We run our own packing and assembly lines and repair the handling heads in our own workshops. We need an air-driven parallel gripper with two fingers that open wide, to pick boxes and housings.

1. It handles parts 90 to 110 mm wide. Each finger travels 20 mm, 40 mm in all, and the two stay centred to ±0.1 mm from cycle to cycle.
2. Each finger grips with 74 N at 5 bar, with the contact 40 mm below the body. It grips equally hard outward, for hollow parts.
3. Payload is 0.75 kg. At a friction of 0.2 the grip must hold three times that weight.
4. It runs 60 cycles a minute, with fingers at up to 200 mm/s.
5. Air is filtered, 1 to 7 bar, from one valve through two hoses. Both M5 ports sit on one side, square to the travel.
6. If one finger hits an obstacle at 7 bar, nothing may break or work loose.
7. Limits: 135 mm long closed, 180 mm open, 75 mm wide, 80 mm high, 1.2 kg, without hose fittings.
8. Our adapters need four M6 threads on 58 x 52 mm, two M6 through-bolts 54 mm apart, a 27 H9 recess 1.5 mm deep and 4 mm dowels 52 mm apart. Side brackets need two M6, 38 mm apart and 11 mm below the mounting face.
9. Our jaws use two M6 screws per finger, 30 mm apart and 10 mm from the tip.
10. Our magnetic cylinder switches slide into grooves with a 5.8 mm mouth, 5 mm deep.
11. It works indoors in cardboard dust, at 5 to 50 °C.
12. Our fitters must be able to change the seals with hand tools.
13. We need 2,000 a year. The maker has a general machine shop with sheet metal, moulding, casting, heat treatment and coating available, and the usual suppliers of profiles and catalogue parts.

# The design

**What the grip asks of the air**

The grip point lies 40 mm below the body, so the fingers are levered over as they squeeze. Their slides must carry that moment without eating the thrust. The grip must also be equal inward and outward, so I want the same piston area on both sides. A rod through the whole cylinder gives that, and it can be guided at both ends.

With a 10 mm rod, a 16 mm bore has 123 mm² and gives 61 N at 5 bar, short of 74 N before any friction. A 20 mm bore has π/4 × (20² − 10²) = 236 mm², which gives 118 N at 5 bar and 165 N at 7 bar. That leaves 44 N for friction.

**Two pistons, and where they go**

One large piston could drive both fingers through a pinion. It would need about a 27 mm bore, and half its thrust would pass through the teeth on every grip. Two pistons each push their own finger, and the pinion carries only the difference.

Two pistons in line in one bore are too long. With 14 mm pistons and 20 mm strokes they take 68 mm, and two 13.5 mm end covers bring that to 95 mm. The body has to fit between fingers that close on a 90 mm part. So the cylinders lie side by side, 30 mm apart, in a body 71 mm long. The fingers close to 82 mm and open to 122 mm.

The synchronising racks could lie in the same row, outside them the cylinders. That makes the body over 80 mm wide, against a limit of 75. I put the racks 20 mm above the cylinders instead, and the body is 65 mm wide and 46 mm high.

Each finger is clamped to one piston rod and to the rack diagonally opposite. The two shafts are 29.1 mm apart across and 20 mm apart in height, so the finger cannot twist. The other finger's shafts pass through 11 mm holes. The pattern repeats after half a turn about the pinion, so one finger, one rod and one rack each serve both sides.

**Slides that live in dust**

Ball rails would be stiffer, but they would stand open to cardboard dust. The shafts are 9.96 mm stainless 303, ground, in steel-backed acetal bushes 8 mm long. The bush centres are 47 mm apart on the rods and 59 mm on the racks, and each shaft stays in both over the full stroke.

At 74 N the lever from the rod axis to the grip point is 55.5 mm down and 15 mm sideways, so the moment is 4.3 N m. Over a mean span of 53 mm the two bushes at each end carry 80 N between them. At a friction of 0.1 the bushes cost about 16 N, which leaves 28 N for seals.

**One finger blocked**

When one finger hits something at 7 bar, both pistons end up on it. After friction that is about 2 × 104 = 208 N at the grip point, with a mean lever of 65.5 mm to the two shafts. Each shaft root sees 208 × 65.5 / 2 = 6.8 N m.

Each shaft ends in an M6 stud behind a shoulder. Without friction its root would see 330 × 65.5 / 2 = 10.8 N m, and a clamp of 4.5 kN would let the shoulder lift at about 8 N m. That is all the assembly steps give so far, with 5.5 N m on each nut above its running torque. They must be changed to 8 N m, which clamps with 8 / (0.2 × 0.006) = 6.7 kN, of which I count on 6.6 kN. The shoulder then begins to lift at about 8 × 6.6 / 4.5 = 11.7 N m. This is the tightest strength margin in the gripper, so the torque has to be controlled. At that torque the stud sees about 330 MPa of tension. While the nut turns, half its torque and up to 3 N m of running torque twist the stud as well, which makes about 580 MPa together. The bar is therefore cold-drawn to a yield strength of at least 600 MPa. The factor of 0.2 is assumed: at 0.22 the clamp is only 6.1 kN and the shoulder lifts at about 10.8 N m, so the clamp is to be measured. A hardened washer spreads the shoulder's load on the aluminium finger.

Something must hold the shaft while the nut turns. A 3.5 mm cross hole takes a hardened pin, and it sits in the 5.5 mm gap between body and closed finger, so it never enters a seal in service. At assembly a rod seal does slide over it, so its mouths are countersunk. If it stands upright on a piston rod, the blocked finger puts about 150 MPa there, before the stress rise at the hole's edge.

**The pinion**

The pinion has module 1 and 20 teeth, and turns 20 / 10 = 2 rad, or 115°, over the stroke. In the blocked case one rack passes 165 N across it. The round rack is only 5.8 mm wide at the pitch line, so the tooth bends at 165 / (5.8 × 0.32) = 89 MPa. The pinion is hardened C45. The racks stay soft, because in normal work they carry little.

Both racks push the pinion the same way, so its axle takes 330 N. It is hardened 420, 8 mm, pressed into the body. The toothed length ends about 0.2 mm short of the bushes at both ends of travel.

The racks' pitch lines stand 0.05 mm off the pinion's, which is 2 × 0.05 × tan 20° = 0.04 mm of backlash at each mesh. With 0.03 mm of play in the journal and 0.04 mm in the bushes, the midpoint floats by about ±0.04 mm.

**Getting air to four chambers from two hoses**

The pistons must move in opposite directions, so each port feeds one end of the front cylinder and the opposite end of the rear one. Outside tubes would catch on things. I drill the passages in the body: a drop from each port, and two 2.5 mm galleries along a rib on the underside, one on each side of the through-bolts. The wall to the bolt holes is 1.05 mm. Ten pressed 3 mm balls close the drillings.

Every air hole opens into a relief of 21 mm with 30° ramps, so the piston seal crosses no sharp edge when it is fitted. At the end of the stroke it stops about 0.1 mm short of the relief; whether the bumper gives more than that is to be tested.

**Body, fingers and small parts**

The four switch grooves, the rib and its valleys run the full length, so at 2,000 a year the body is sawn from a 6063 extrusion, then machined and hard anodised. The fingers are milled from 6061 bar. Their 17 mm is a 4 mm washer socket, a 7 mm web and a 6 mm nut recess; bending hardly matters.

Pistons and magnet holders are turned brass, which leaves the magnet's field alone. The two halves sit between wire clips in the rod, and an O-ring between them takes up the play. The rod covers are turned aluminium. Each centres in the cylinder bore and carries bush, rod seal and a moulded TPU bumper. I buy the bushes, seals, magnets, rings, nuts and balls.

**Putting it together and opening it again**

Balls, axle and rack bushes are pressed in first. The rods go in with their pistons, then the covers, plates and retaining rings. The racks follow with their teeth turned inward, then the wipers. The fingers go on and are pushed shut, which times the racks, and the pinion drops in from above under its cover and circlip. The nuts come last, before the ports are capped for shipping. There are no cables in the gripper, and the two hoses stay still relative to the body.

For service the fingers come off with a socket and a pin. Ring pliers then free the covers, and the piston seals can be changed on their rods.

**Check against the brief**

- Part width and travel: met; 82 to 122 mm for parts of 90 to 110 mm, 20 mm each.
- Centring ±0.1 mm: to be tested; about ±0.04 mm calculated at the racks, before any tilt of the fingers.
- 74 N both ways: to be tested. Thrust is 118 N both ways, but seal friction is only allowed for.
- Payload: 2 × 0.2 × 74 = 29.6 N against 7.4 N of weight, four times; to be tested with the grip.
- 60 cycles a minute at 200 mm/s: to be tested. A finger with its shafts and piston weighs about 0.3 kg and, without jaws, lands with 6 mJ.
- Air supply, hoses and ports: met in layout, with both M5 ports on the front face; smooth running at 1 bar, with 47 N from both pistons, to be tested.
- Blocked finger: not met yet. A steady push gives 6.8 N m at each shaft root, or 10.8 N m without friction, against about 8 N m with the nuts at 5.5 N m. Tightened to 8 N m they allow 11.7 N m if the clamp reaches 6.6 kN, which is to be measured; then the blocked finger is to be tested. A hard impact may still lift a shoulder for a moment, so its peak load must be worked out before release.
- Size: met; 120 mm closed (limit 135), 160 mm open (180), 65 mm wide (75), 70 mm high (80).
- Mass: met, 1,025 g against 1,200 g.
- Adapter, bracket and jaw holes: met; four M6 on 58 x 52 mm, two 6.6 mm through-holes 54 mm apart, a 27 H9 recess 1.5 mm deep, a 4 mm dowel hole and slot 52 mm apart, two rear M6 38 mm apart and 11 mm down, and two jaw M6 30 mm apart and 10 mm from the tip.
- Switches: the grooves fit, with a 5.8 mm mouth and 5 mm depth; I estimate at least 3.6 mT there against 3.2 mT to trip, to be tested with the cold-drawn rods, which can be slightly magnetic.
- Dust and temperature: wipers and dust lips are fitted; to be tested.
- Service: met for piston and rod seals, cover O-rings, wipers and bumpers. The O-ring inside each piston lies behind recessed wire clips, so changing it with hand tools is to be tested. Worn rack bushes need an internal puller.
- Yearly 2,000: the processes suit the maker's shop, but the machine hours are still to be worked out; not costed.

The grip is lost when the air fails, as there is no spring or lock. Holding the part through an air failure is not met yet. Before release a pilot-operated check valve must be added at each port, with a hand release to empty the cylinders before any service. Still to be worked out are a valve that fits M5 ports 32 mm apart and the pilot line to each valve from the other hose; how long the part then stays held, and whether the valves still open at 1 bar, is to be tested. The model doesn't have these valves or the hand release yet. The soft racks will wear first if the fingers are habitually loaded unevenly.

design.py (build123d, millimetres) builds the pieces and their assembly, and ends with product, the parts list, where each made piece names the folder of its shop programs. Its other words: bodies: what moves as one, the first standing still; joins: how the copies of a body hold; joints: a tree, each at 0 in the pose drawn; flexible: thin and springy; stops: copies that meet at the end of a range; couples: gears, screws, belts and cables; order: each copy with the way it comes from, and how far; show: about six seconds of the product at work; stands: false if it is held, hung or bolted down; mounted: what a wall, door or bench holds; yearly: how many are made in a year; spec: the ratings, loads, sizes and flows of such a product; drives: what moves each axis; tools: tool points with their payload.

FILE: design.py
"""Wide-opening parallel air gripper: two 20 mm pistons, two racks on one pinion, 40 mm stroke."""
from math import acos, cos, degrees, pi, radians, sin, sqrt, tan

from build123d import *


# Layout
HEIGHT = 70                     # fingertips to mounting face
STROKE = 20                     # each finger
CLOSED_GAP = 82
CLOSED_LENGTH = 120             # over the studs
RACK_Y, RACK_Z = 14.1, HEIGHT - 10.5
ROD_Y, ROD_Z = 15, RACK_Z - 20
EDGE = 0.3                      # broken edges and small lead-ins
LEAD = 0.5                      # lead-ins of bores and shaft ends
M6, M6_PITCH = 6, 1
M5, M5_PITCH = 5, 0.8

# Body: extruded section
BODY_L, BODY_W, BODY_H = 71, 65, 46
END_X, SIDE_Y, BOTTOM_Z = BODY_L / 2, BODY_W / 2, HEIGHT - BODY_H
CORNER_R, LIP_R = 0.8, 0.4
SWITCH_MOUTH, SWITCH_BACK, SWITCH_DEPTH, SWITCH_PITCH = 5.8, 6.8, 5, 14.2   # grooves for magnetic switches
RIB_W, RIB_FLANK = 15, 40                                   # the underside's middle rib, and its flanks' lean from upright
VALLEY_Y, VALLEY_SLOPE = 14.5, 43                           # outer edge and slope of the valley on each side of it
VALLEY_DEPTH = (VALLEY_Y - RIB_W / 2) / (tan(radians(RIB_FLANK)) + 1 / tan(radians(VALLEY_SLOPE)))

# Body: mounting faces
MOUNT_X, MOUNT_Y, MOUNT_DEPTH = 58, 52, 12                  # 4 x M6
BOLT_D, BOLT_PITCH = 6.6, 54                                # M6 clearance, ISO 273 medium
DOWEL_D, DOWEL_SLOT, DOWEL_DEPTH, DOWEL_LEAD = 4, 5, 4, 0.2 # 4 H9 for ISO 2338 dowels
SIDE_PITCH, SIDE_Z, SIDE_DEPTH = 38, HEIGHT - 11, 7         # 2 x M6 in the rear face
TAP_RUNOUT = 3                                              # core hole past a blind thread

# Body: air passages
PORT_PITCH, PORT_Z, PORT_DEPTH, PORT_CHAMFER = 32, HEIGHT - 11, 6, 0.15     # M5 x 0.8 air ports
AIR_D, DROP_Y, DROP_DEPTH = 2.5, -23, 27.5                  # from each port down into the front cylinder
BALL, BALL_GRIP, BALL_LEAD = 3, 0.05, 0.15                  # a pressed-in ball closes each drilling, flush with its face
BALL_SEAT = (BALL + sqrt(BALL**2 - AIR_D**2)) / 2           # it stops on a shoulder
GALLERY_Y, GALLERY_RISE, GALLERY_DEPTH = 5.6, 5, 36         # two along the rib, beside the bolt holes, drilled from both ends
RISER_X, RISER_DEPTH = 17, 12                               # from the rib's face through each gallery into the near cylinder
SLANT_X, SLANT_DEPTH = {1: -16, -1: -19.5}, 20              # from its rear and front flank through each gallery into the far one
CHAMBER_D, CHAMBER_FROM, CHAMBER_TO = 21, 14.5, 21          # every air hole opens into this relief, clear of the piston seal
CHAMBER_RAMP = 30                                           # degrees; it leads the seal back into the bore

# Shafts
SHAFT, SHAFT_PLAY = 10, 0.04
SHAFT_D = SHAFT - SHAFT_PLAY
BUSH_D, BUSH_L, BUSH_GRIP = 12, 8, 0.04                     # ISO 3547 wrapped bush in an H7 seat
RACK_PASSAGE = 10.5
WIPER_MOUTH, WIPER_LEAD = 12.4, 0.2
WIPER_D, WIPER_GROOVE, WIPER_L = 14, 1.2, 2                 # the wiper's flange snaps in behind the mouth
THREAD_L, STUD_CHAMFER, STUD_ROOT_R = 10, 0.7, 0.4          # M6 stud
TOMMY_D, TOMMY_MOUTH = 3.5, 4.3                             # a pin in this cross hole holds the shaft against its nut
ROD_TURN = 45                                               # a rod's cross hole may face any way; a rack's faces its teeth

# Fingers
FINGER_W, FINGER_H, FINGER_T = 54, 69, 17
TIP_T, TIP_H = 12.5, 24
FINGER_R = 0.5
JAW_PITCH, JAW_Z = 30, 10                                   # 2 x M6 for the user's jaw
PASS_D = 11                                                 # for the other finger's shafts
NUT_BORE, NUT_BORE_DEPTH = 15, 6
STUD_HOLE = 6.2                                             # lets both shafts settle in their bushes before they are clamped
SOCKET_D, SOCKET_DEPTH = 12, 4                              # takes the shaft washer
WASHER_D, WASHER_BORE, WASHER_T = 11.6, 6.2, 1.5
CONE_D, CONE_BORE, CONE_T = 12.5, 6.4, 1                    # JIS B 1251, drawn pressed flat under the nut
NUT_AF, NUT_HEX, NUT_H = 10, 4, 6
CROWN_D, CROWN_BORE, CROWN_R = 9.6, 7.2, 0.9
FINGER_X = CLOSED_GAP / 2
SHOULDER_X = FINGER_X + SOCKET_DEPTH - WASHER_T
NUT_SEAT_X = FINGER_X + FINGER_T - NUT_BORE_DEPTH
STUD_L = CLOSED_LENGTH / 2 - SHOULDER_X
SHANK_L = SHOULDER_X + FINGER_X + FINGER_T                  # ends flush with the other finger
TOMMY_AT = (END_X + FINGER_X) / 2 - SHOULDER_X              # between the body and the closed finger

BORE = 20
PISTON_D, PISTON_NECK, PISTON_NECK_L = 19.8, 16, 2
STACK_L, PISTON_L = 14, 8
STACK_GAP = 0.15                                            # closed to let the last clip in; the O-ring then springs both halves onto their clips
HOLDER_L, HOLDER_NECK_L = STACK_L - PISTON_L - STACK_GAP, 0.5
SEAL_ROOT, SEAL_GROOVE, SEAL_AT = 15, 2.4, 4.7              # piston seal 20 x 15 x 2
SEAL_W, SEAL_SECTION = 2, 2.85
INNER_CORD, INNER_GLAND = 1.5, 2                            # O-ring 10 x 1.5, squeezed 15% in a three-cornered gland
INNER_RING_AT = (INNER_GLAND + STACK_GAP) * (1 - sqrt(0.5))  # from the holder's face
MAGNET_D, MAGNET_BORE, MAGNET_L, MAGNET_PLAY = 19.5, 15, 4, 0.1     # works a cylinder switch in either groove beside its bore
SPIGOT_D, SPIGOT_L, SPIGOT_EDGE = MAGNET_BORE - MAGNET_PLAY, MAGNET_L + MAGNET_PLAY, 0.15
CLIP_WIRE, CLIP_ROOT, CLIP_GROOVE = 0.8, 9, 1               # the wire lies 0.48 deep, past its middle, against the outer flank
CLIP_WRAP = 335                                             # degrees
CLIP_RECESS, CLIP_RECESS_L, CLIP_CONE = 12, 1, 30           # the floor is a cone: the thrust presses the wire into its groove
CLIP_RIM_L = CLIP_RECESS_L - (CLIP_RECESS - SHAFT) / 2 * tan(radians(CLIP_CONE))
CLIP_AT = STACK_L / 2 - CLIP_RECESS_L + (CLIP_WIRE - (SHAFT - CLIP_ROOT - CLIP_WIRE) * sin(radians(CLIP_CONE))) / 2 / cos(radians(CLIP_CONE))
CLIP_GROOVE_AT = CLIP_AT - (CLIP_GROOVE - CLIP_WIRE) / 2
PISTON_X = -STROKE / 2                                      # the right finger's piston, closed

# Cylinder mouths
MOUTH = 21

# Rod covers: each centres in the cylinder itself, and the air holds it out against plate and ring, all
COVER_D = BORE - 0.05
FLANGE_D, FLANGE_L = 20.8, 3
COVER_FLOAT = 0.25                                          # it goes in so much further, and the ring finds its groove
BUMPER_D, BUMPER_BORE, BUMPER_T, BUMPER_PLAY = 15, 11, 2.5, 0.1
BEAD_D, BEAD_T, BEAD_GROOVE_D, BEAD_GROOVE = 15.7, 0.6, 15.8, 0.8   # the bumper snaps into an undercut
VENT_W, VENT_DEPTH, VENTS = 2, 0.5, 4                       # let the air under a landed piston
NOSE_D, NOSE_L, NOSE_RECESS = 17.5, 2.5, 1.5
COVER_L, COVER_BORE = 13.5, 10.5
ROD_SEAL_D, ROD_SEAL_L = 14, 3
COVER_CORD, COVER_ROOT, COVER_GROOVE, COVER_GROOVE_AT = 1.5, 17.6, 2.1, 6    # O-ring 17 x 1.5
PLATE_D, PLATE_BORE, PLATE_T = 20.8, 11, 1
END_RING_D, END_RING_BORE, END_RING_T, END_RING_GROOVE = 22, 17.4, 1, 1.1    # inverted ring for a 21 bore
END_RING_GAP, END_RING_EYE, END_RING_EYES = 50, 1.2, 68     # the gap's angle, the plier holes and their angle
BUMPER_X = (STACK_L + STROKE) / 2
COVER_X = BUMPER_X + BUMPER_T - NOSE_RECESS
PLATE_X = COVER_X + COVER_L
COVER_SEAT_X = PLATE_X - FLANGE_L + LEAD - COVER_FLOAT      # the cylinder's lead-in stops the flange's cone
FLANGE_CONE = [(d, COVER_L - FLANGE_L + (d - BORE) / 2) for d in (COVER_D, FLANGE_D)]
END_RING_X = PLATE_X + PLATE_T
END_GROOVE_X = END_RING_X + END_RING_T - END_RING_GROOVE

MODULE, TEETH, PRESSURE_ANGLE, PINION_W = 1, 20, 20, 8
PITCH, PITCH_R = pi * MODULE, MODULE * TEETH / 2
RACK_PITCH_LINE, RACK_GAPS = 4.05, 10                       # 0.04 of backlash at each mesh
TEETH_AT = -SHOULDER_X - STROKE / 2                         # middle of the teeth, from the shoulder
AXLE, AXLE_PLAY, AXLE_GRIP = 8, 0.03, 0.03                  # the pinion runs on the journal; the foot is pressed into the body
AXLE_FOOT, AXLE_SEAT, COLLAR_D, COLLAR_T = 8, 9, 12, 1
AXLE_D, FOOT_D = AXLE - AXLE_PLAY, AXLE + AXLE_GRIP
RELIEF_R, RELIEF_ROOT = 0.5, 7.5                            # run-outs for the grinding wheel
WAVE_D, WAVE_BORE, WAVE_T, WAVES = 15.8, 12.2, 0.15, 3      # the preload washer of a 16 mm ball bearing, 20 N/mm
WAVE_FREE, WAVE_GAP = 1.4, 1                                # it presses with 8 N
POCKET_D = 23
PINION_Z = RACK_Z - PINION_W / 2
POCKET_Z = PINION_Z - COLLAR_T
PINION_TURN = 180 / TEETH - degrees(STROKE / 2 / PITCH_R)   # a gap faces each rack at mid-stroke

# Pinion cover
RECESS_D, RECESS_DEPTH = 27, 1.5                            # 27 H9 locating recess
CIRCLIP_D, CIRCLIP_T, CIRCLIP_GROOVE = 28.4, 1.2, 1.3       # DIN 472 27 x 1.2 and its groove
CIRCLIP_BACK, CIRCLIP_ENDS, CIRCLIP_LUG, CIRCLIP_EYE = 2.9, 1.6, 4.4, 2
CIRCLIP_GAP, CIRCLIP_TURN = 58, -10                         # degrees between the lugs, and off the front
LID_D, LID_T = RECESS_D - 0.1, 1.5
LID_FLOAT = 0.2                                             # pressed down so far, it lets the circlip in
LID_SOCKET = 2.5                                            # holds the axle's top
HUB_D, PILOT_D, PILOT_L = 16.5, 12, 0.7                     # the wave washer's seat, and the pilot that centres it
LID_TOP = HEIGHT - RECESS_DEPTH - CIRCLIP_T
LID_SEAT_Z = LID_TOP - LID_T - LID_FLOAT
LID_H = LID_TOP - (PINION_Z + PINION_W + WAVE_GAP - PILOT_L)
AXLE_L = PINION_W + WAVE_GAP - PILOT_L + LID_SOCKET - EDGE  # above the collar

# Port caps
CAP_D, CAP_T, CAP_HOLE = 5.8, 0.5, 2.4
CAP_SHANK, CAP_SHANK_L = M5 + 0.1, 4                        # drawn on the thread's major diameter

# Ratings
WORK_BAR, MOST_BAR, GRIP_N = 5, 7, 74
THRUST_N = pi / 4 * (BORE**2 - SHAFT**2) * WORK_BAR / 10

UP = (Align.CENTER, Align.CENTER, Align.MIN)
DOWN = (Align.CENTER, Align.CENTER, Align.MAX)
SIDES = (1, -1)


def ring_of(outline):
    """Revolves a closed (radius, z) outline about Z."""
    with BuildPart() as ring:
        with BuildSketch(Plane.XZ):
            Polygon(*outline, align=None)
        revolve(axis=Axis.Z)
    return ring.part


def bored(*steps):
    """The room of a stepped bore below z = 0: each step is (diameter, depth, lead-in)."""
    outline, top = [(0, 0)], 0
    for d, depth, lead in steps:
        outline += [(d / 2 + lead, -top), (d / 2, -top - lead)] if lead else [(d / 2, -top)]
        outline.append((d / 2, -depth))
        top = depth
    return ring_of([*dict.fromkeys(outline), (0, -top)])


def drill_point(d, angle):
    return d / 2 / tan(radians(angle / 2))


def drilled(d, depth, angle=140):
    """The room of a drilled hole below z = 0, with its point."""
    return ring_of([(0, 0), (d / 2, 0), (d / 2, -depth), (0, -depth - drill_point(d, angle))])


def rims(part, d, z):
    """The round edges of that diameter at that height."""
    return [e for e in part.edges().filter_by(GeomType.CIRCLE) if abs(2 * e.radius - d) < 1e-3 and abs(e.arc_center.Z - z) < 1e-3]


def end_face(side, y, z):
    """A place on the body's right (1) or left (-1) end, its Z pointing out."""
    return Plane((side * END_X, y, z), z_dir=(side, 0, 0))


def drop_mouths():
    return [Plane((side * PORT_PITCH / 2, DROP_Y, HEIGHT)) for side in SIDES]


def gallery_mouths():
    return [end_face(end, row * GALLERY_Y, BOTTOM_Z + GALLERY_RISE) for end in SIDES for row in SIDES]


def riser_mouths():
    return [Plane((RISER_X, row * GALLERY_Y, BOTTOM_Z), z_dir=(0, 0, -1)) for row in SIDES]


def slant_mouths():
    """Square to the rib's flanks, each in line with its gallery."""
    lean = radians(RIB_FLANK)
    wall = (RIB_W / 2 - GALLERY_Y) * cos(lean) + GALLERY_RISE * sin(lean)
    return [Plane((SLANT_X[row], row * GALLERY_Y, BOTTOM_Z + GALLERY_RISE), z_dir=(0, row * cos(lean), -sin(lean))).offset(wall) for row in SIDES]


def cross_over():
    """Mouths, depths and lead-ins of the drillings that carry the air to the rear cylinder; a valley has no room for a countersink.
    The rear gallery joins front left to rear right (close), the front one front right to rear left (open)."""
    return [(gallery_mouths(), GALLERY_DEPTH, BALL_LEAD), (riser_mouths(), RISER_DEPTH, BALL_LEAD), (slant_mouths(), SLANT_DEPTH, 0)]


def body_section():
    """The extrusion's outline, as (y, z)."""
    half = [(RIB_W / 2, BOTTOM_Z, LIP_R), (RIB_W / 2 + VALLEY_DEPTH * tan(radians(RIB_FLANK)), BOTTOM_Z + VALLEY_DEPTH, LIP_R),
            (VALLEY_Y, BOTTOM_Z, CORNER_R), (SIDE_Y, BOTTOM_Z, CORNER_R)]
    for z in (ROD_Z - SWITCH_PITCH / 2, ROD_Z + SWITCH_PITCH / 2):
        half += [(SIDE_Y, z - SWITCH_MOUTH / 2, LIP_R), (SIDE_Y - SWITCH_DEPTH, z - SWITCH_BACK / 2, CORNER_R),
                 (SIDE_Y - SWITCH_DEPTH, z + SWITCH_BACK / 2, CORNER_R), (SIDE_Y, z + SWITCH_MOUTH / 2, LIP_R)]
    half.append((SIDE_Y, HEIGHT, CORNER_R))
    corners = half + [(-y, z, r) for y, z, r in reversed(half)]
    with BuildSketch() as section:
        Polygon(*[c[:2] for c in corners], align=None)
        for y, z, r in corners:
            fillet(section.vertices().sort_by_distance((y, z, 0))[0], r)
    return section.sketch


def make_body():
    top = Plane.XY.offset(HEIGHT)
    front, rear = Plane((0, -SIDE_Y, PORT_Z), (1, 0, 0), (0, -1, 0)), Plane((0, SIDE_Y, SIDE_Z), (1, 0, 0), (0, 1, 0))
    ramp = (CHAMBER_D - BORE) / 2 / tan(radians(CHAMBER_RAMP))
    with BuildPart() as body:
        extrude(Plane.YZ * body_section(), END_X, both=True)

        # Cylinders with cover seats, ring grooves and reliefs; rack passages with bush seats and wiper grooves
        cylinder_ends = [end_face(end, row * ROD_Y, ROD_Z) for end in SIDES for row in SIDES]
        with Locations(*cylinder_ends):
            add(bored((MOUTH, END_X - COVER_SEAT_X, EDGE), (BORE, END_X, LEAD)), mode=Mode.SUBTRACT)
            with Locations((0, 0, END_GROOVE_X - END_X)):
                Cylinder(END_RING_D / 2, END_RING_GROOVE, align=UP, mode=Mode.SUBTRACT)
            with Locations((0, 0, -END_X)):
                add(ring_of([(0, CHAMBER_FROM - ramp), (BORE / 2, CHAMBER_FROM - ramp), (CHAMBER_D / 2, CHAMBER_FROM),
                             (CHAMBER_D / 2, CHAMBER_TO), (BORE / 2, CHAMBER_TO + ramp), (0, CHAMBER_TO + ramp)]), mode=Mode.SUBTRACT)
        with Locations(*[end_face(end, row * RACK_Y, RACK_Z) for end in SIDES for row in SIDES]):
            add(bored((WIPER_MOUTH, WIPER_L, WIPER_LEAD), (BUSH_D, WIPER_L + BUSH_L, WIPER_LEAD), (RACK_PASSAGE, END_X, 0)), mode=Mode.SUBTRACT)
            with Locations((0, 0, -WIPER_L)):
                Cylinder(WIPER_D / 2, WIPER_GROOVE, align=UP, mode=Mode.SUBTRACT)

        # Locating recess, circlip groove, pinion pocket and axle seat
        with Locations(top):
            add(bored((RECESS_D, HEIGHT - LID_SEAT_Z, EDGE), (POCKET_D, HEIGHT - POCKET_Z, 0),
                      (AXLE, HEIGHT - POCKET_Z + AXLE_SEAT, EDGE)), mode=Mode.SUBTRACT)
            with Locations((0, 0, -RECESS_DEPTH)):
                Cylinder(CIRCLIP_D / 2, CIRCLIP_GROOVE, align=DOWN, mode=Mode.SUBTRACT)

            # Mounting threads, through holes and the dowel hole
            with GridLocations(MOUNT_X, MOUNT_Y, 2, 2):
                add(bored((M6, MOUNT_DEPTH, EDGE)), mode=Mode.SUBTRACT)
                add(drilled(M6 - M6_PITCH, MOUNT_DEPTH + TAP_RUNOUT), mode=Mode.SUBTRACT)
            with GridLocations(BOLT_PITCH, 0, 2, 1):
                add(bored((BOLT_D, BODY_H, EDGE)), mode=Mode.SUBTRACT)
            with Locations((0, MOUNT_Y / 2)):
                add(bored((DOWEL_D, DOWEL_DEPTH, DOWEL_LEAD)), mode=Mode.SUBTRACT)
        with BuildSketch(top), Locations((0, -MOUNT_Y / 2)):
            SlotOverall(DOWEL_SLOT, DOWEL_D, rotation=90)
        extrude(amount=-DOWEL_DEPTH, mode=Mode.SUBTRACT)
        chamfer(body.edges(Select.LAST).group_by(Axis.Z)[-1], DOWEL_LEAD)

        # Ports and the rear mounting threads
        with Locations(front), GridLocations(PORT_PITCH, 0, 2, 1):
            add(bored((M5, PORT_DEPTH, PORT_CHAMFER)), mode=Mode.SUBTRACT)
            add(drilled(M5 - M5_PITCH, SIDE_Y + DROP_Y), mode=Mode.SUBTRACT)
        with Locations(rear), GridLocations(SIDE_PITCH, 0, 2, 1):
            add(bored((M6, SIDE_DEPTH, EDGE)), mode=Mode.SUBTRACT)
            add(drilled(M6 - M6_PITCH, SIDE_DEPTH + TAP_RUNOUT), mode=Mode.SUBTRACT)

        # Drops from the ports into the front cylinder and the cross-over to the rear one, each with its ball seat
        for mouths, depth, lead in [(drop_mouths(), DROP_DEPTH, BALL_LEAD), *cross_over()]:
            with Locations(*mouths):
                add(bored((BALL - BALL_GRIP, BALL_SEAT, lead)), mode=Mode.SUBTRACT)
                add(drilled(AIR_D, depth, angle=118), mode=Mode.SUBTRACT)
    return body.part


# Holes in a finger, as (y, z): it is nutted to one diagonal and lets the other pass
STUD_PLACES = [(-RACK_Y, RACK_Z), (ROD_Y, ROD_Z)]
PASS_PLACES = [(-y, z) for y, z in STUD_PLACES]
JAW_PLACES = [(side * JAW_PITCH / 2, JAW_Z) for side in SIDES]


def make_finger():
    """Lies on its gripping face: X across, Y up from the tip, Z outward."""
    with BuildPart() as finger:
        with BuildSketch(), Locations((0, FINGER_H / 2)):
            RectangleRounded(FINGER_W, FINGER_H, FINGER_R)
        extrude(amount=FINGER_T)
        chamfer(finger.edges().filter_by(Plane.XY), EDGE)
        with Locations((0, 0, TIP_T)):
            Box(2 * FINGER_W, 2 * TIP_H, FINGER_T, align=UP, mode=Mode.SUBTRACT)
        with Locations(Plane.XY.offset(FINGER_T)):
            with Locations(*STUD_PLACES):
                add(bored((NUT_BORE, NUT_BORE_DEPTH, EDGE), (STUD_HOLE, FINGER_T, 0)), mode=Mode.SUBTRACT)
            with Locations(*PASS_PLACES):
                add(bored((PASS_D, FINGER_T, EDGE)), mode=Mode.SUBTRACT)
        with Locations(Plane.XY.offset(TIP_T)), Locations(*JAW_PLACES):
            add(bored((M6, TIP_T, EDGE)), mode=Mode.SUBTRACT)
        for places, steps in ((STUD_PLACES, [(SOCKET_D, SOCKET_DEPTH, EDGE), (STUD_HOLE, SOCKET_DEPTH + 1, EDGE)]),
                              (PASS_PLACES, [(PASS_D, 1, EDGE)]), (JAW_PLACES, [(M6, 1, EDGE)])):
            with Locations(*places):
                add(bored(*steps), rotation=(180, 0, 0), mode=Mode.SUBTRACT)
    return finger.part


def shaft_blank():
    """Shank below z = 0, stud above; the cross hole lies along Y."""
    with BuildPart() as shaft:
        Cylinder(SHAFT_D / 2, SHANK_L, align=DOWN)
        Cylinder(M6 / 2, STUD_L, align=UP)
        chamfer(rims(shaft, SHAFT_D, -SHANK_L), LEAD)
        chamfer(rims(shaft, SHAFT_D, 0), EDGE)
        chamfer(rims(shaft, M6, STUD_L), STUD_CHAMFER)
        fillet(rims(shaft, M6, 0), STUD_ROOT_R)
        with Locations(*[Plane((0, side * SHAFT_D / 2, TOMMY_AT), z_dir=(0, side, 0)) for side in SIDES]):
            add(bored((TOMMY_D, SHAFT_D / 2, (TOMMY_MOUTH - TOMMY_D) / 2)), mode=Mode.SUBTRACT)
    return shaft.part


def make_piston_rod():
    with BuildPart() as rod:
        add(shaft_blank())
        with BuildSketch(Plane.XZ), Locations(*[(CLIP_ROOT / 2, PISTON_X - SHOULDER_X + side * CLIP_GROOVE_AT) for side in SIDES]):
            Rectangle(SHAFT, CLIP_GROOVE, align=(Align.MIN, Align.CENTER))
        revolve(axis=Axis.Z, mode=Mode.SUBTRACT)
    return rod.part


def make_rack():
    """Its teeth point along +Y."""
    flank, root, crest = tan(radians(PRESSURE_ANGLE)), 1.25 * MODULE, MODULE
    with BuildPart() as rack:
        add(shaft_blank())
        with BuildSketch(Plane.YZ), Locations((RACK_PITCH_LINE, TEETH_AT)), GridLocations(0, PITCH, 1, RACK_GAPS):
            Polygon((-root, root * flank - PITCH / 4), (crest, -crest * flank - PITCH / 4),
                    (crest, crest * flank + PITCH / 4), (-root, PITCH / 4 - root * flank), align=None)
        extrude(amount=SHAFT, both=True, mode=Mode.SUBTRACT)
    return rack.part


def clip_recess():
    """The room round a piston clip, below z = 0."""
    r = CLIP_RECESS / 2
    return ring_of([(0, 0), (r + EDGE, 0), (r, -EDGE), (r, -CLIP_RIM_L), (SHAFT / 2, -CLIP_RECESS_L), (0, -CLIP_RECESS_L)])


def make_piston():
    """Its outer face lies at z = 0."""
    with BuildPart() as piston:
        Cylinder(PISTON_NECK / 2, PISTON_NECK_L, align=UP)
        with Locations((0, 0, PISTON_NECK_L)):
            Cylinder(PISTON_D / 2, PISTON_L - PISTON_NECK_L, align=UP)
        chamfer(rims(piston, PISTON_D, PISTON_NECK_L) + rims(piston, PISTON_D, PISTON_L), EDGE)
        with BuildSketch(Plane.XZ), Locations((SEAL_ROOT / 2, SEAL_AT)):
            Rectangle(BORE, SEAL_GROOVE, align=(Align.MIN, Align.CENTER))
        revolve(axis=Axis.Z, mode=Mode.SUBTRACT)
        with Locations((0, 0, PISTON_L)):
            add(bored((SHAFT, PISTON_L, INNER_GLAND)), mode=Mode.SUBTRACT)
        add(clip_recess(), rotation=(180, 0, 0), mode=Mode.SUBTRACT)
    return piston.part


def make_magnet_holder():
    """Its spigot closes the piston's gland at z = 0."""
    with BuildPart() as holder:
        Cylinder(SPIGOT_D / 2, SPIGOT_L, align=UP)
        with Locations((0, 0, SPIGOT_L)):
            Cylinder(PISTON_D / 2, HOLDER_L - HOLDER_NECK_L - SPIGOT_L, align=UP)
        with Locations((0, 0, HOLDER_L)):
            Cylinder(PISTON_NECK / 2, HOLDER_NECK_L, align=DOWN)
            add(clip_recess(), mode=Mode.SUBTRACT)
        Hole(SHAFT / 2)
        chamfer(rims(holder, PISTON_D, HOLDER_L - HOLDER_NECK_L), EDGE)
        chamfer(rims(holder, SPIGOT_D, 0), SPIGOT_EDGE)
    return holder.part


def make_rod_cover():
    """Its nose, toward the piston, lies at z = 0."""
    with BuildPart() as cover:
        with BuildSketch(Plane.XZ):
            Polygon((0, 0), (NOSE_D / 2, 0), (NOSE_D / 2, NOSE_L), (COVER_D / 2, NOSE_L), *((d / 2, z) for d, z in FLANGE_CONE),
                    (FLANGE_D / 2, COVER_L), (0, COVER_L), align=None)
        revolve(axis=Axis.Z)
        chamfer(rims(cover, FLANGE_D, COVER_L) + rims(cover, COVER_D, NOSE_L), EDGE)
        with BuildSketch(Plane.XZ), Locations((COVER_ROOT / 2, COVER_GROOVE_AT)):
            Rectangle(MOUTH, COVER_GROOVE, align=(Align.MIN, Align.CENTER))
        revolve(axis=Axis.Z, mode=Mode.SUBTRACT)
        with Locations((0, 0, COVER_L)):
            add(bored((ROD_SEAL_D, ROD_SEAL_L, EDGE), (COVER_BORE, COVER_L, 0)), mode=Mode.SUBTRACT)
        add(bored((BUMPER_D, NOSE_RECESS, EDGE), (BUSH_D, NOSE_RECESS + BUSH_L, EDGE)), rotation=(180, 0, 0), mode=Mode.SUBTRACT)
        with Locations((0, 0, NOSE_RECESS)):
            Cylinder(BEAD_GROOVE_D / 2, BEAD_GROOVE, align=DOWN, mode=Mode.SUBTRACT)
    return cover.part


def make_bumper():
    """The piston lands on z = 0."""
    with BuildPart() as bumper:
        with BuildSketch():
            Circle((BUMPER_D - BUMPER_PLAY) / 2)
        extrude(amount=BUMPER_T)
        with Locations((0, 0, BUMPER_T)):
            Cylinder(BEAD_D / 2, BEAD_T, align=DOWN)
        chamfer(rims(bumper, BEAD_D, BUMPER_T), EDGE)
        Hole(BUMPER_BORE / 2)
        with PolarLocations((BUMPER_D + BUMPER_BORE) / 4, VENTS, start_angle=180 / VENTS):
            Box(BUMPER_D - BUMPER_BORE, VENT_W, VENT_DEPTH, align=UP, mode=Mode.SUBTRACT)
    return bumper.part


def flat_ring(outer, inner, thickness):
    with BuildPart() as ring:
        with BuildSketch():
            Circle(outer / 2)
            Circle(inner / 2, mode=Mode.SUBTRACT)
        extrude(amount=thickness)
    return ring.part


def make_seal_plate():
    return flat_ring(PLATE_D, PLATE_BORE, PLATE_T)


def make_shaft_washer():
    """The bore's chamfer clears the root of the stud."""
    with BuildPart() as washer:
        add(flat_ring(WASHER_D, WASHER_BORE, WASHER_T))
        chamfer(rims(washer, WASHER_BORE, 0) + rims(washer, WASHER_D, 0), EDGE)
    return washer.part


def make_pinion():
    alpha = radians(PRESSURE_ANGLE)
    base, root, tip = PITCH_R * cos(alpha), PITCH_R - 1.25 * MODULE, PITCH_R + MODULE

    def on_flank(r, side):
        roll = acos(base / max(r, base))
        turn = pi / 2 / TEETH + tan(alpha) - alpha - tan(roll) + roll
        return r * cos(turn), side * r * sin(turn)

    with BuildSketch() as tooth:
        with BuildLine():
            for side in SIDES:
                Polyline((0, 0), on_flank(base, side))
                Spline([on_flank(base + (tip - base) * k / 5, side) for k in range(6)])
            ThreePointArc(on_flank(tip, 1), (tip, 0), on_flank(tip, -1))
        make_face()
    with BuildPart() as pinion:
        with BuildSketch():
            Circle(root)
            with PolarLocations(0, TEETH):
                add(tooth.sketch)
            Circle(AXLE / 2, mode=Mode.SUBTRACT)
        extrude(amount=PINION_W)
        chamfer(rims(pinion, AXLE, 0) + rims(pinion, AXLE, PINION_W), EDGE)
        # Chamfered tooth ends find the racks' gaps
        add(ring_of([(0, 0), (tip - LEAD, 0), (tip + LEAD, 2 * LEAD), (tip + LEAD, PINION_W - 2 * LEAD),
                     (tip - LEAD, PINION_W), (0, PINION_W)]), mode=Mode.INTERSECT)
    return pinion.part


def make_pinion_axle():
    """The collar stands on the pocket's floor at z = 0 and carries the pinion."""
    with BuildPart() as axle:
        Cylinder(FOOT_D / 2, AXLE_FOOT, align=DOWN)
        Cylinder(AXLE_D / 2, COLLAR_T + AXLE_L, align=UP)
        with BuildSketch(Plane.XZ), Locations((RELIEF_ROOT / 2, -RELIEF_R), (RELIEF_ROOT / 2, COLLAR_T + RELIEF_R)):
            with Locations((2 * RELIEF_R, 0)):
                SlotOverall(4 * RELIEF_R, 2 * RELIEF_R)
        revolve(axis=Axis.Z, mode=Mode.SUBTRACT)
        Cylinder(COLLAR_D / 2, COLLAR_T, align=UP)
        chamfer(rims(axle, FOOT_D, -AXLE_FOOT), LEAD)
        chamfer(rims(axle, AXLE_D, COLLAR_T + AXLE_L), EDGE)
    return axle.part


def make_pinion_cover():
    """Its pilot ends at z = 0; the hub above it bears on the wave washer."""
    with BuildPart() as cover:
        Cylinder(PILOT_D / 2, PILOT_L, align=UP)
        with Locations((0, 0, PILOT_L)):
            Cylinder(HUB_D / 2, LID_H - PILOT_L, align=UP)
        with Locations((0, 0, LID_H)):
            Cylinder(LID_D / 2, LID_T, align=DOWN)
        chamfer(rims(cover, LID_D, LID_H - LID_T) + rims(cover, PILOT_D, 0), EDGE)
        add(bored((AXLE, LID_SOCKET, EDGE)), rotation=(180, 0, 0), mode=Mode.SUBTRACT)
    return cover.part


# Bought parts; seals are drawn free, so they reach into what squeezes them

def make_bush():
    with BuildPart() as bush:
        add(flat_ring(BUSH_D + BUSH_GRIP, SHAFT, BUSH_L))
        chamfer(bush.edges().filter_by(GeomType.CIRCLE), EDGE)
    return bush.part


def o_ring(bore, cord):
    with BuildPart() as ring:
        Torus((bore + cord) / 2, cord / 2)
    return ring.part


def make_piston_o_ring():
    return o_ring(SHAFT, INNER_CORD)


def make_cover_o_ring():
    return o_ring(COVER_ROOT, COVER_CORD)


def make_magnet():
    return flat_ring(MAGNET_D, MAGNET_BORE, MAGNET_L)


def make_conical_washer():
    return flat_ring(CONE_D, CONE_BORE, CONE_T)


def make_wave_washer():
    """At its free height, about z = 0."""
    turns = [2 * pi * k / (8 * WAVES) for k in range(8 * WAVES)]
    heights = [((WAVE_FREE - WAVE_T) * cos(WAVES * turn) - WAVE_T) / 2 for turn in turns]
    edges = [Spline([(d / 2 * cos(turn), d / 2 * sin(turn), z) for turn, z in zip(turns, heights)], periodic=True).edge() for d in (WAVE_BORE, WAVE_D)]
    with BuildPart() as washer:
        extrude(Face.make_surface_from_curves(*edges), WAVE_T, dir=(0, 0, 1))
    return washer.part


def make_piston_seal():
    with BuildPart() as seal:
        with BuildSketch(Plane.XZ), Locations(((SEAL_ROOT + BORE) / 4, 0)):
            SlotOverall(SEAL_SECTION, SEAL_W)
        revolve(axis=Axis.Z)
    return seal.part


def make_rod_seal():
    """A U-cup that opens toward the air at z = 0, with a dust lip at its back."""
    r, out, squeeze, back = SHAFT / 2, ROD_SEAL_D / 2, 0.15, ROD_SEAL_L
    return ring_of([(r - squeeze, 0.4), (r + 0.5, 0.2), (r + 0.9, 1.4), (out - 0.9, 1.4), (out - 0.5, 0.2), (out + squeeze, 0.4),
                    (out, 1.8), (out, back), (r + 0.6, back), (r - squeeze, back - 0.1), (r + 0.2, back - 1)])


def make_rack_wiper():
    """Its lip points outward, along +Z."""
    r, out, flange, squeeze = SHAFT / 2, WIPER_D / 2, WIPER_GROOVE - 0.1, 0.15
    return ring_of([(r + 0.3, 0), (out - EDGE, 0), (out, EDGE), (out, flange), (r + 1, flange),
                    (r + 0.5, WIPER_L), (r - squeeze, WIPER_L), (r + 0.3, flange - EDGE)])


def make_piston_clip():
    with BuildPart() as clip:
        with BuildSketch(Plane.XZ), Locations(((CLIP_ROOT + CLIP_WIRE) / 2, 0)):
            Circle(CLIP_WIRE / 2)
        revolve(axis=Axis.Z, revolution_arc=CLIP_WRAP)
    return clip.part


def make_retaining_ring():
    """Inverted: an even bore, the plier holes in its ends. Its gap faces -X."""
    half_gap = END_RING_D * tan(radians(END_RING_GAP / 2))
    with BuildPart() as ring:
        with BuildSketch():
            Circle(END_RING_D / 2)
            Circle(END_RING_BORE / 2, mode=Mode.SUBTRACT)
            Polygon((0, 0), (-END_RING_D, half_gap), (-END_RING_D, -half_gap), align=None, mode=Mode.SUBTRACT)
            with PolarLocations((END_RING_D + END_RING_BORE) / 4, 2, 180 - END_RING_EYES / 2, END_RING_EYES, endpoint=True):
                Circle(END_RING_EYE / 2, mode=Mode.SUBTRACT)
        extrude(amount=END_RING_T)
    return ring.part


def make_circlip():
    """Its gap faces -Y."""
    r, half = CIRCLIP_D / 2, radians(CIRCLIP_GAP / 2)
    lugs = [(side * (r - CIRCLIP_LUG / 2) * sin(half), -(r - CIRCLIP_LUG / 2) * cos(half)) for side in SIDES]
    with BuildPart() as circlip:
        with BuildSketch():
            Circle(r)
            with Locations((0, (CIRCLIP_ENDS - CIRCLIP_BACK) / 2)):
                Circle(r - (CIRCLIP_ENDS + CIRCLIP_BACK) / 2, mode=Mode.SUBTRACT)
            Polygon((0, 0), (-2 * r * sin(half), -2 * r * cos(half)), (2 * r * sin(half), -2 * r * cos(half)), align=None, mode=Mode.SUBTRACT)
            with Locations(*lugs):
                Circle(CIRCLIP_LUG / 2 - 0.05)
                Circle(CIRCLIP_EYE / 2, mode=Mode.SUBTRACT)
        extrude(amount=CIRCLIP_T)
    return circlip.part


def make_lock_nut():
    """A hexagon with a round crown that is rolled over its friction ring."""
    corner, flat = NUT_AF / sqrt(3), NUT_AF / 2
    with BuildPart() as nut:
        with BuildSketch():
            RegularPolygon(corner, 6)
        extrude(amount=NUT_H)
        add(ring_of([(M6 / 2, 0), (flat, 0), (corner + 0.1, LEAD), (corner + 0.1, NUT_HEX - LEAD), (CROWN_D / 2, NUT_HEX),
                     (CROWN_D / 2, NUT_H), (CROWN_BORE / 2, NUT_H), (CROWN_BORE / 2, NUT_H - LEAD), (M6 / 2, NUT_H - LEAD)]), mode=Mode.INTERSECT)
        fillet(rims(nut, CROWN_D, NUT_H), CROWN_R)
    return nut.part


def make_port_cap():
    with BuildPart() as cap:
        Cylinder(CAP_D / 2, CAP_T, align=UP)
        Cylinder(CAP_SHANK / 2, CAP_SHANK_L, align=DOWN)
        fillet(rims(cap, CAP_D, CAP_T), EDGE)
        chamfer(rims(cap, CAP_SHANK, -CAP_SHANK_L), LEAD)
        with Locations((0, 0, CAP_T)):
            add(bored((CAP_HOLE, CAP_SHANK_L, 0.2)), mode=Mode.SUBTRACT)
    return cap.part


def make_plug():
    with BuildPart() as plug:
        Sphere(BALL / 2)
    return plug.part


def in_seats(mouths):
    return [Pos(mouth.offset(-BALL / 2).origin) for mouth in mouths]


def on_shaft(side, x, y, z):
    """A place in the right half with its Z pointing along +X, or (side -1) the same place turned half round the pinion."""
    return Rot(0, 0, 90 - 90 * side) * Pos(x, y, z) * Rot(0, 90, 0)


def both(x, y, z):
    return [on_shaft(side, x, y, z) for side in SIDES]


def rod_ends(x):
    """Right rear, right front, left front, left rear."""
    return [on_shaft(side, x, row * ROD_Y, ROD_Z) for side in SIDES for row in SIDES]


def rack_ends(x):
    return [on_shaft(side, x, row * RACK_Y, RACK_Z) for side in SIDES for row in SIDES]


def studs(x):
    """Right rack, right rod, left rack, left rod."""
    return [on_shaft(side, x, y, z) for side in SIDES for y, z in STUD_PLACES]


def on_rods(along):
    """Places on both pistons, from the middle of the stack toward the stud."""
    return both(PISTON_X + along, ROD_Y, ROD_Z)

if __name__ == "__main__":
    body, finger, rod, rack = make_body(), make_finger(), make_piston_rod(), make_rack()
    piston, holder, rod_cover, bumper = make_piston(), make_magnet_holder(), make_rod_cover(), make_bumper()
    plate, washer, bush, nut = make_seal_plate(), make_shaft_washer(), make_bush(), make_lock_nut()
    piston_seal, rod_seal, wiper = make_piston_seal(), make_rod_seal(), make_rack_wiper()
    clip, end_ring, cap = make_piston_clip(), make_retaining_ring(), make_port_cap()
    magnet, cone = make_magnet(), make_conical_washer()
    inner_ring, cover_ring = make_piston_o_ring(), make_cover_o_ring()
    ball = make_plug()
    split = STACK_L / 2 - HOLDER_L

    assembly = Compound(children=[
        Location() * body,  # Body-1
        *[place * ball for place in in_seats(drop_mouths())],  # Drop plug
        *[place * ball for place in in_seats(gallery_mouths())],  # Gallery plug
        *[place * ball for place in in_seats(riser_mouths() + slant_mouths())],  # Rib plug
        *[Pos(side * PORT_PITCH / 2, -SIDE_Y, PORT_Z) * Rot(90, 0, 0) * cap for side in SIDES],  # Port cap
        *[place * bush for place in rod_ends(COVER_X + NOSE_RECESS)],  # Rod bush
        *[place * bush for place in rack_ends(END_X - WIPER_L - BUSH_L)],  # Rack bush
        *[place * wiper for place in rack_ends(END_X - WIPER_L)],  # Rack wiper
        *[place * rod_cover for place in rod_ends(COVER_X)],  # Rod cover
        *[place * bumper for place in rod_ends(BUMPER_X)],  # Bumper
        *[place * cover_ring for place in rod_ends(COVER_X + COVER_GROOVE_AT)],  # Cover O-ring
        *[place * rod_seal for place in rod_ends(PLATE_X - ROD_SEAL_L)],  # Rod seal
        *[place * plate for place in rod_ends(PLATE_X)],  # Seal plate
        *[place * end_ring for place in rod_ends(END_RING_X)],  # Retaining ring
        *[place * Rot(0, 0, ROD_TURN) * rod for place in both(SHOULDER_X, ROD_Y, ROD_Z)],  # Piston rod
        *[place * piston for place in on_rods(-STACK_L / 2)],  # Piston
        *[place * piston_seal for place in on_rods(SEAL_AT - STACK_L / 2)],  # Piston seal
        *[place * inner_ring for place in on_rods(split - INNER_RING_AT)],  # Piston O-ring
        *[place * holder for place in on_rods(split)],  # Magnet holder
        *[place * magnet for place in on_rods(split + MAGNET_PLAY)],  # Magnet
        *[place * clip for place in on_rods(-CLIP_AT) + on_rods(CLIP_AT)],  # Piston clip
        *[place * rack for place in both(SHOULDER_X, -RACK_Y, RACK_Z)],  # Rack
        *[place * washer for place in studs(SHOULDER_X)],  # Shaft washer
        *[place * Rot(0, 0, 90) * finger for place in both(FINGER_X, 0, 0)],  # Finger
        *[place * cone for place in studs(NUT_SEAT_X)],  # Conical washer
        *[place * nut for place in studs(NUT_SEAT_X + CONE_T)],  # Lock nut
        Pos(0, 0, POCKET_Z) * make_pinion_axle(),  # Pinion axle-1
        Pos(0, 0, PINION_Z) * Rot(0, 0, PINION_TURN) * make_pinion(),  # Pinion-1
        Pos(0, 0, PINION_Z + PINION_W + WAVE_GAP / 2) * make_wave_washer(),  # Wave washer-1
        Pos(0, 0, LID_TOP - LID_H) * make_pinion_cover(),  # Pinion cover-1
        Pos(0, 0, LID_TOP) * Rot(0, 0, CIRCLIP_TURN) * make_circlip(),  # Circlip-1
    ])

OUT = {1: [1, 0, 0], 2: [-1, 0, 0]}         # the way each finger opens
ENDS = {1: OUT[1], 2: OUT[1], 3: OUT[2], 4: OUT[2]}     # the way out of each bore end
ABOVE = [0, 0, 1]
SILVER = "#d2d3d1 anodised aluminium"


def back(way):
    return [-v for v in way]


def moving_side(n):
    return [*(f"{name}-{n}" for name in ("Finger", "Rack", "Piston rod", "Piston", "Piston seal", "Piston O-ring", "Magnet holder", "Magnet")),
            f"Piston clip-{n}", f"Piston clip-{n + 2}",
            *(f"{name}-{k}" for name in ("Shaft washer", "Conical washer", "Lock nut") for k in (2 * n - 1, 2 * n))]


def put(copies, way, travel):
    return {"put": copies if isinstance(copies, list) else [copies], "from": way, "travel": travel}


def piston_steps(n):
    stud, free = OUT[n], back(OUT[n])
    return [
        {"group": f"piston {n}", "steps": [{"put": [f"Piston-{n}"]}, put(f"Piston seal-{n}", free, 10), put(f"Piston O-ring-{n}", stud, 6)]},
        {"group": f"holder {n}", "steps": [{"put": [f"Magnet holder-{n}"]}, put(f"Magnet-{n}", free, 6)]},
        {"group": f"rod {n}", "steps": [{"put": [f"Piston rod-{n}"]}, put(f"Piston clip-{n + 2}", stud, 70), put(f"@holder {n}", free, 60),
                                        put(f"@piston {n}", free, 55), put(f"Piston clip-{n}", free, 50)]},
        put(f"@rod {n}", stud, 100),
    ]


def cover_steps(k):
    way = ENDS[k]
    return [
        {"group": f"cover {k}", "steps": [{"put": [f"Rod cover-{k}"]}, put(f"Rod bush-{k}", back(way), 15), put(f"Rod seal-{k}", way, 6),
                                          put(f"Cover O-ring-{k}", back(way), 10), put(f"Bumper-{k}", back(way), 5)]},
        put(f"@cover {k}", way, 50), put(f"Seal plate-{k}", way, 35), put(f"Retaining ring-{k}", way, 35),
    ]


def on_studs(name, n, travel):
    return put([f"{name}-{2 * n - 1}", f"{name}-{2 * n}"], OUT[n], travel)


def chamber(end, row):
    """A point in the air beside a bumper."""
    return [end * (BUMPER_X + 0.2), row * ROD_Y, ROD_Z - (BORE + BUMPER_D) / 4]


def port(end):
    return [end * PORT_PITCH / 2, -SIDE_Y + PORT_DEPTH, PORT_Z]


STUD_THREAD = [{"male": True, "d": M6, "pitch": M6_PITCH, "from": [0, 0, STUD_L], "to": [0, 0, STUD_L - THREAD_L]}]

product = {
    "name": "Wide-opening parallel air gripper, 20 mm bore, 40 mm stroke",
    "yearly": 2000,
    "pieces": {
        "Body": {"folder": "body", "material": "aluminium 6063-T6", "finish": SILVER},
        "Finger": {"folder": "finger", "material": "aluminium 6061-T6", "finish": SILVER},
        "Piston rod": {"folder": "piston_rod", "material": "stainless steel 303", "finish": "stainless steel", "threads": STUD_THREAD},
        "Rack": {"folder": "rack", "material": "stainless steel 303", "finish": "stainless steel", "threads": STUD_THREAD},
        "Piston": {"folder": "piston", "material": "brass C360", "finish": "brass"},
        "Magnet holder": {"folder": "magnet_holder", "material": "brass C360", "finish": "brass"},
        "Rod cover": {"folder": "rod_cover", "material": "aluminium 6061-T6", "finish": "aluminium"},
        "Bumper": {"folder": "bumper", "material": "TPU", "finish": "#d9b45a rubber"},
        "Seal plate": {"folder": "seal_plate", "material": "steel DC01", "finish": "nickel"},
        "Shaft washer": {"folder": "shaft_washer", "material": "stainless steel 420", "finish": "stainless steel"},
        "Pinion": {"folder": "pinion", "material": "steel C45", "finish": "steel"},
        "Pinion axle": {"folder": "pinion_axle", "material": "stainless steel 420", "finish": "stainless steel"},
        "Pinion cover": {"folder": "pinion_cover", "material": "steel C45", "finish": "nickel"},
        "Rod bush": {"bought": "plain bush 10x12x8, steel-backed POM, ISO 3547", "material": "steel", "finish": "bronze", "grams": 1.7},
        "Rack bush": {"bought": "plain bush 10x12x8, steel-backed POM, ISO 3547", "material": "steel", "finish": "bronze", "grams": 1.7},
        "Piston seal": {"bought": "pneumatic piston seal 20x15x2 NBR", "material": "rubber NBR", "finish": "black rubber"},
        "Rod seal": {"bought": "pneumatic rod seal with dust lip 10x14x3 NBR", "material": "rubber NBR", "finish": "black rubber"},
        "Rack wiper": {"bought": "snap-in wiper 10x14x2 NBR", "material": "rubber NBR", "finish": "black rubber"},
        "Piston O-ring": {"bought": "ORING 10x1.5", "material": "rubber NBR"},
        "Cover O-ring": {"bought": "ORING 17x1.5", "material": "rubber NBR"},
        "Magnet": {"bought": "rubber-bonded ring magnet 19.5x15x4, axial, Br 240 mT", "material": "ferrite", "finish": "#3a3430 plastic", "grams": 1.8},
        "Piston clip": {"bought": "round-wire snap ring for a 9 groove, wire 0.8, stainless", "material": "stainless spring steel 301", "finish": "stainless steel", "flexible": True},
        "Retaining ring": {"bought": "inverted internal retaining ring 21x1", "material": "spring steel", "finish": "blackened steel", "flexible": True},
        "Circlip": {"bought": "internal circlip DIN 472 27x1.2", "material": "spring steel", "finish": "blackened steel", "flexible": True},
        "Wave washer": {"bought": "bearing preload wave washer 12.2x15.8x0.15, 3 waves, 1.4 high, 8 N at 1.0", "material": "spring steel",
                        "finish": "blackened steel", "flexible": True},
        "Conical washer": {"bought": "conical spring washer M6 6.4x12.5x1, JIS B 1251", "material": "spring steel", "finish": "nickel"},
        "Lock nut": {"bought": "self-locking nut M6 with a spring-steel friction ring (U-nut)", "material": "steel", "finish": "nickel",
                     "threads": [{"male": False, "d": M6, "pitch": M6_PITCH, "from": [0, 0, 0], "to": [0, 0, NUT_H - LEAD]}]},
        "Drop plug": {"bought": f"BALL {BALL}"},
        "Gallery plug": {"bought": f"BALL {BALL}"},
        "Rib plug": {"bought": f"BALL {BALL}"},
        # Shipping caps: they are pulled out, and M5 hose fittings take their place, before the gripper runs
        "Port cap": {"bought": "push-in protective plug for M5 ports", "material": "LDPE", "finish": "#3f7fe0 plastic"},
    },
    "bodies": {"body": ["Body-1"], "right side": moving_side(1), "left side": moving_side(2), "pinion": ["Pinion-1"]},
    "joins": [
        *([f"{name}-{n}", "Body-1", "press"] for name in ("Drop plug", "Port cap") for n in OUT),
        *([f"{name}-{k}", "Body-1", "press"] for name in ("Gallery plug", "Rib plug", "Rack bush") for k in ENDS),
        ["Pinion axle-1", "Body-1", "press"],
        *([f"Rod bush-{k}", f"Rod cover-{k}", "press"] for k in ENDS),
        *([f"Bumper-{k}", f"Rod cover-{k}", "snap"] for k in ENDS),
        *([f"{name}-{k}", "Body-1", "snap"] for name in ("Retaining ring", "Rack wiper") for k in ENDS),
        *([f"Piston clip-{k}", f"Piston rod-{n}", "snap"] for n in OUT for k in (n, n + 2)),
        ["Circlip-1", "Body-1", "snap"],
    ],
    "joints": [
        {"name": "right finger", "type": "slide", "on": "body", "moves": "right side", "at": [0, ROD_Y, ROD_Z], "axis": OUT[1], "range": [0, STROKE]},
        {"name": "pinion", "type": "hinge", "on": "body", "moves": "pinion", "at": [0, 0, RACK_Z], "axis": ABOVE},
        {"name": "left finger", "type": "slide", "on": "body", "moves": "left side", "at": [0, -ROD_Y, ROD_Z], "axis": OUT[2], "range": [0, STROKE]},
    ],
    "couples": [
        {"follows": "pinion", "drive": "right finger", "ratio": degrees(1 / PITCH_R), "between": ["Pinion-1", "Rack-1"]},
        {"follows": "left finger", "drive": "pinion", "ratio": radians(PITCH_R), "between": ["Rack-2", "Pinion-1"]},
    ],
    "stops": [
        {"joint": "right finger", "at": 0, "between": ["Piston-1", "Bumper-4"]},
        {"joint": "right finger", "at": STROKE, "between": ["Magnet holder-1", "Bumper-1"]},
        {"joint": "left finger", "at": 0, "between": ["Piston-2", "Bumper-2"]},
        {"joint": "left finger", "at": STROKE, "between": ["Magnet holder-2", "Bumper-3"]},
    ],
    # Air at 1 to 7 bar comes from the machine's 5/2 valve: the right port opens, the left one closes. There are no electrics.
    # Rated is each finger's grip at 5 bar and 40 mm reach, after friction; peak is the same at 7 bar. The grip is lost with the air.
    # There is one axis. Piston-2 drives the left finger on the same air, and the pinion only keeps the two in step
    "drives": [{"joint": "right finger", "by": ["Body-1", "Piston-1"], "rated": GRIP_N, "peak": round(GRIP_N * MOST_BAR / WORK_BAR), "speed": 200}],
    "tools": [{"on": "Finger-1", "at": [FINGER_X, 0, JAW_Z], "payload_kg": 0.75}],
    "order": [
        {"put": ["Body-1"]},
        put(["Drop plug-1", "Drop plug-2"], ABOVE, 6),
        *(put(f"Gallery plug-{k}", ENDS[k], 6) for k in ENDS),
        *(put(f"Rib plug-{k}", list(mouth.z_dir), 10) for k, mouth in enumerate(riser_mouths() + slant_mouths(), 1)),
        put("Pinion axle-1", ABOVE, 30),
        *(put(f"Rack bush-{k}", ENDS[k], 15) for k in ENDS),
        # Bores, seals, bushes, teeth, journal and wave washer go in with grade 2 lithium grease
        *(step for n in OUT for step in piston_steps(n)),
        *(step for k in ENDS for step in cover_steps(k)),
        # A pin in its cross hole turns each rack's teeth inward; the wipers follow over the smooth ends
        *(put(f"Rack-{n}", OUT[n], 100) for n in OUT),
        *(put(f"Rack wiper-{k}", ENDS[k], 30) for k in ENDS),
        # Both fingers are pushed shut, which times the racks for the pinion
        *(step for n in OUT for step in (on_studs("Shaft washer", n, 20), put(f"Finger-{n}", OUT[n], 25))),
        put("Pinion-1", ABOVE, 25),
        {"group": "lid", "steps": [{"put": ["Pinion cover-1"]}, put("Wave washer-1", back(ABOVE), 5)]},
        put("@lid", ABOVE, 25),
        put("Circlip-1", ABOVE, 25),
        # The pin holds each shaft, a rack's level with the mounting face; each nut gets 5.5 N m over its running torque, which clamps with 4.5 kN
        *(on_studs(name, n, 12) for n in OUT for name in ("Conical washer", "Lock nut")),
        put(["Port cap-1", "Port cap-2"], [0, -1, 0], 8),
    ],
    "show": [
        {"move": {"right finger": STROKE}, "seconds": 1.2},
        {"move": {"right finger": 9}, "seconds": 1},
        {"move": {"right finger": STROKE}, "seconds": 1},
        {"move": {"right finger": 0}, "seconds": 1},
        {"move": {"right finger": STROKE}, "seconds": 0.9},
        {"move": {"right finger": 0}, "seconds": 0.9},
    ],
    "stands": False,
    "mounted": ["Body-1"],
    "spec": {
        "size": [CLOSED_LENGTH, BODY_W, HEIGHT],
        "grams": 1025,
        "mates": [["Body-1", "M5"], ["Body-1", "M6"], ["Finger-1", "M6"], ["Finger-2", "M6"]],
        "work": [{"drive": "right finger", "by": "fluid", "out": "left finger", "travel": STROKE, "newtons": GRIP_N, "rated": round(THRUST_N)}],
        "loads": [{"in": "Body-1", "bar": MOST_BAR},
                  *({"on": f"Finger-{n}", "newtons": round(THRUST_N * MOST_BAR / WORK_BAR), "way": OUT[n], "at": [OUT[n][0] * FINGER_X, 0, JAW_Z]} for n in OUT)],
        # Each port feeds its own end of the front cylinder and, across, the far end of the rear one
        "flows": [{"of": "air", "bar": MOST_BAR, "in": port(end), "out": chamber(-end, 1), "bore": 1.5} for end in SIDES],
    },
}
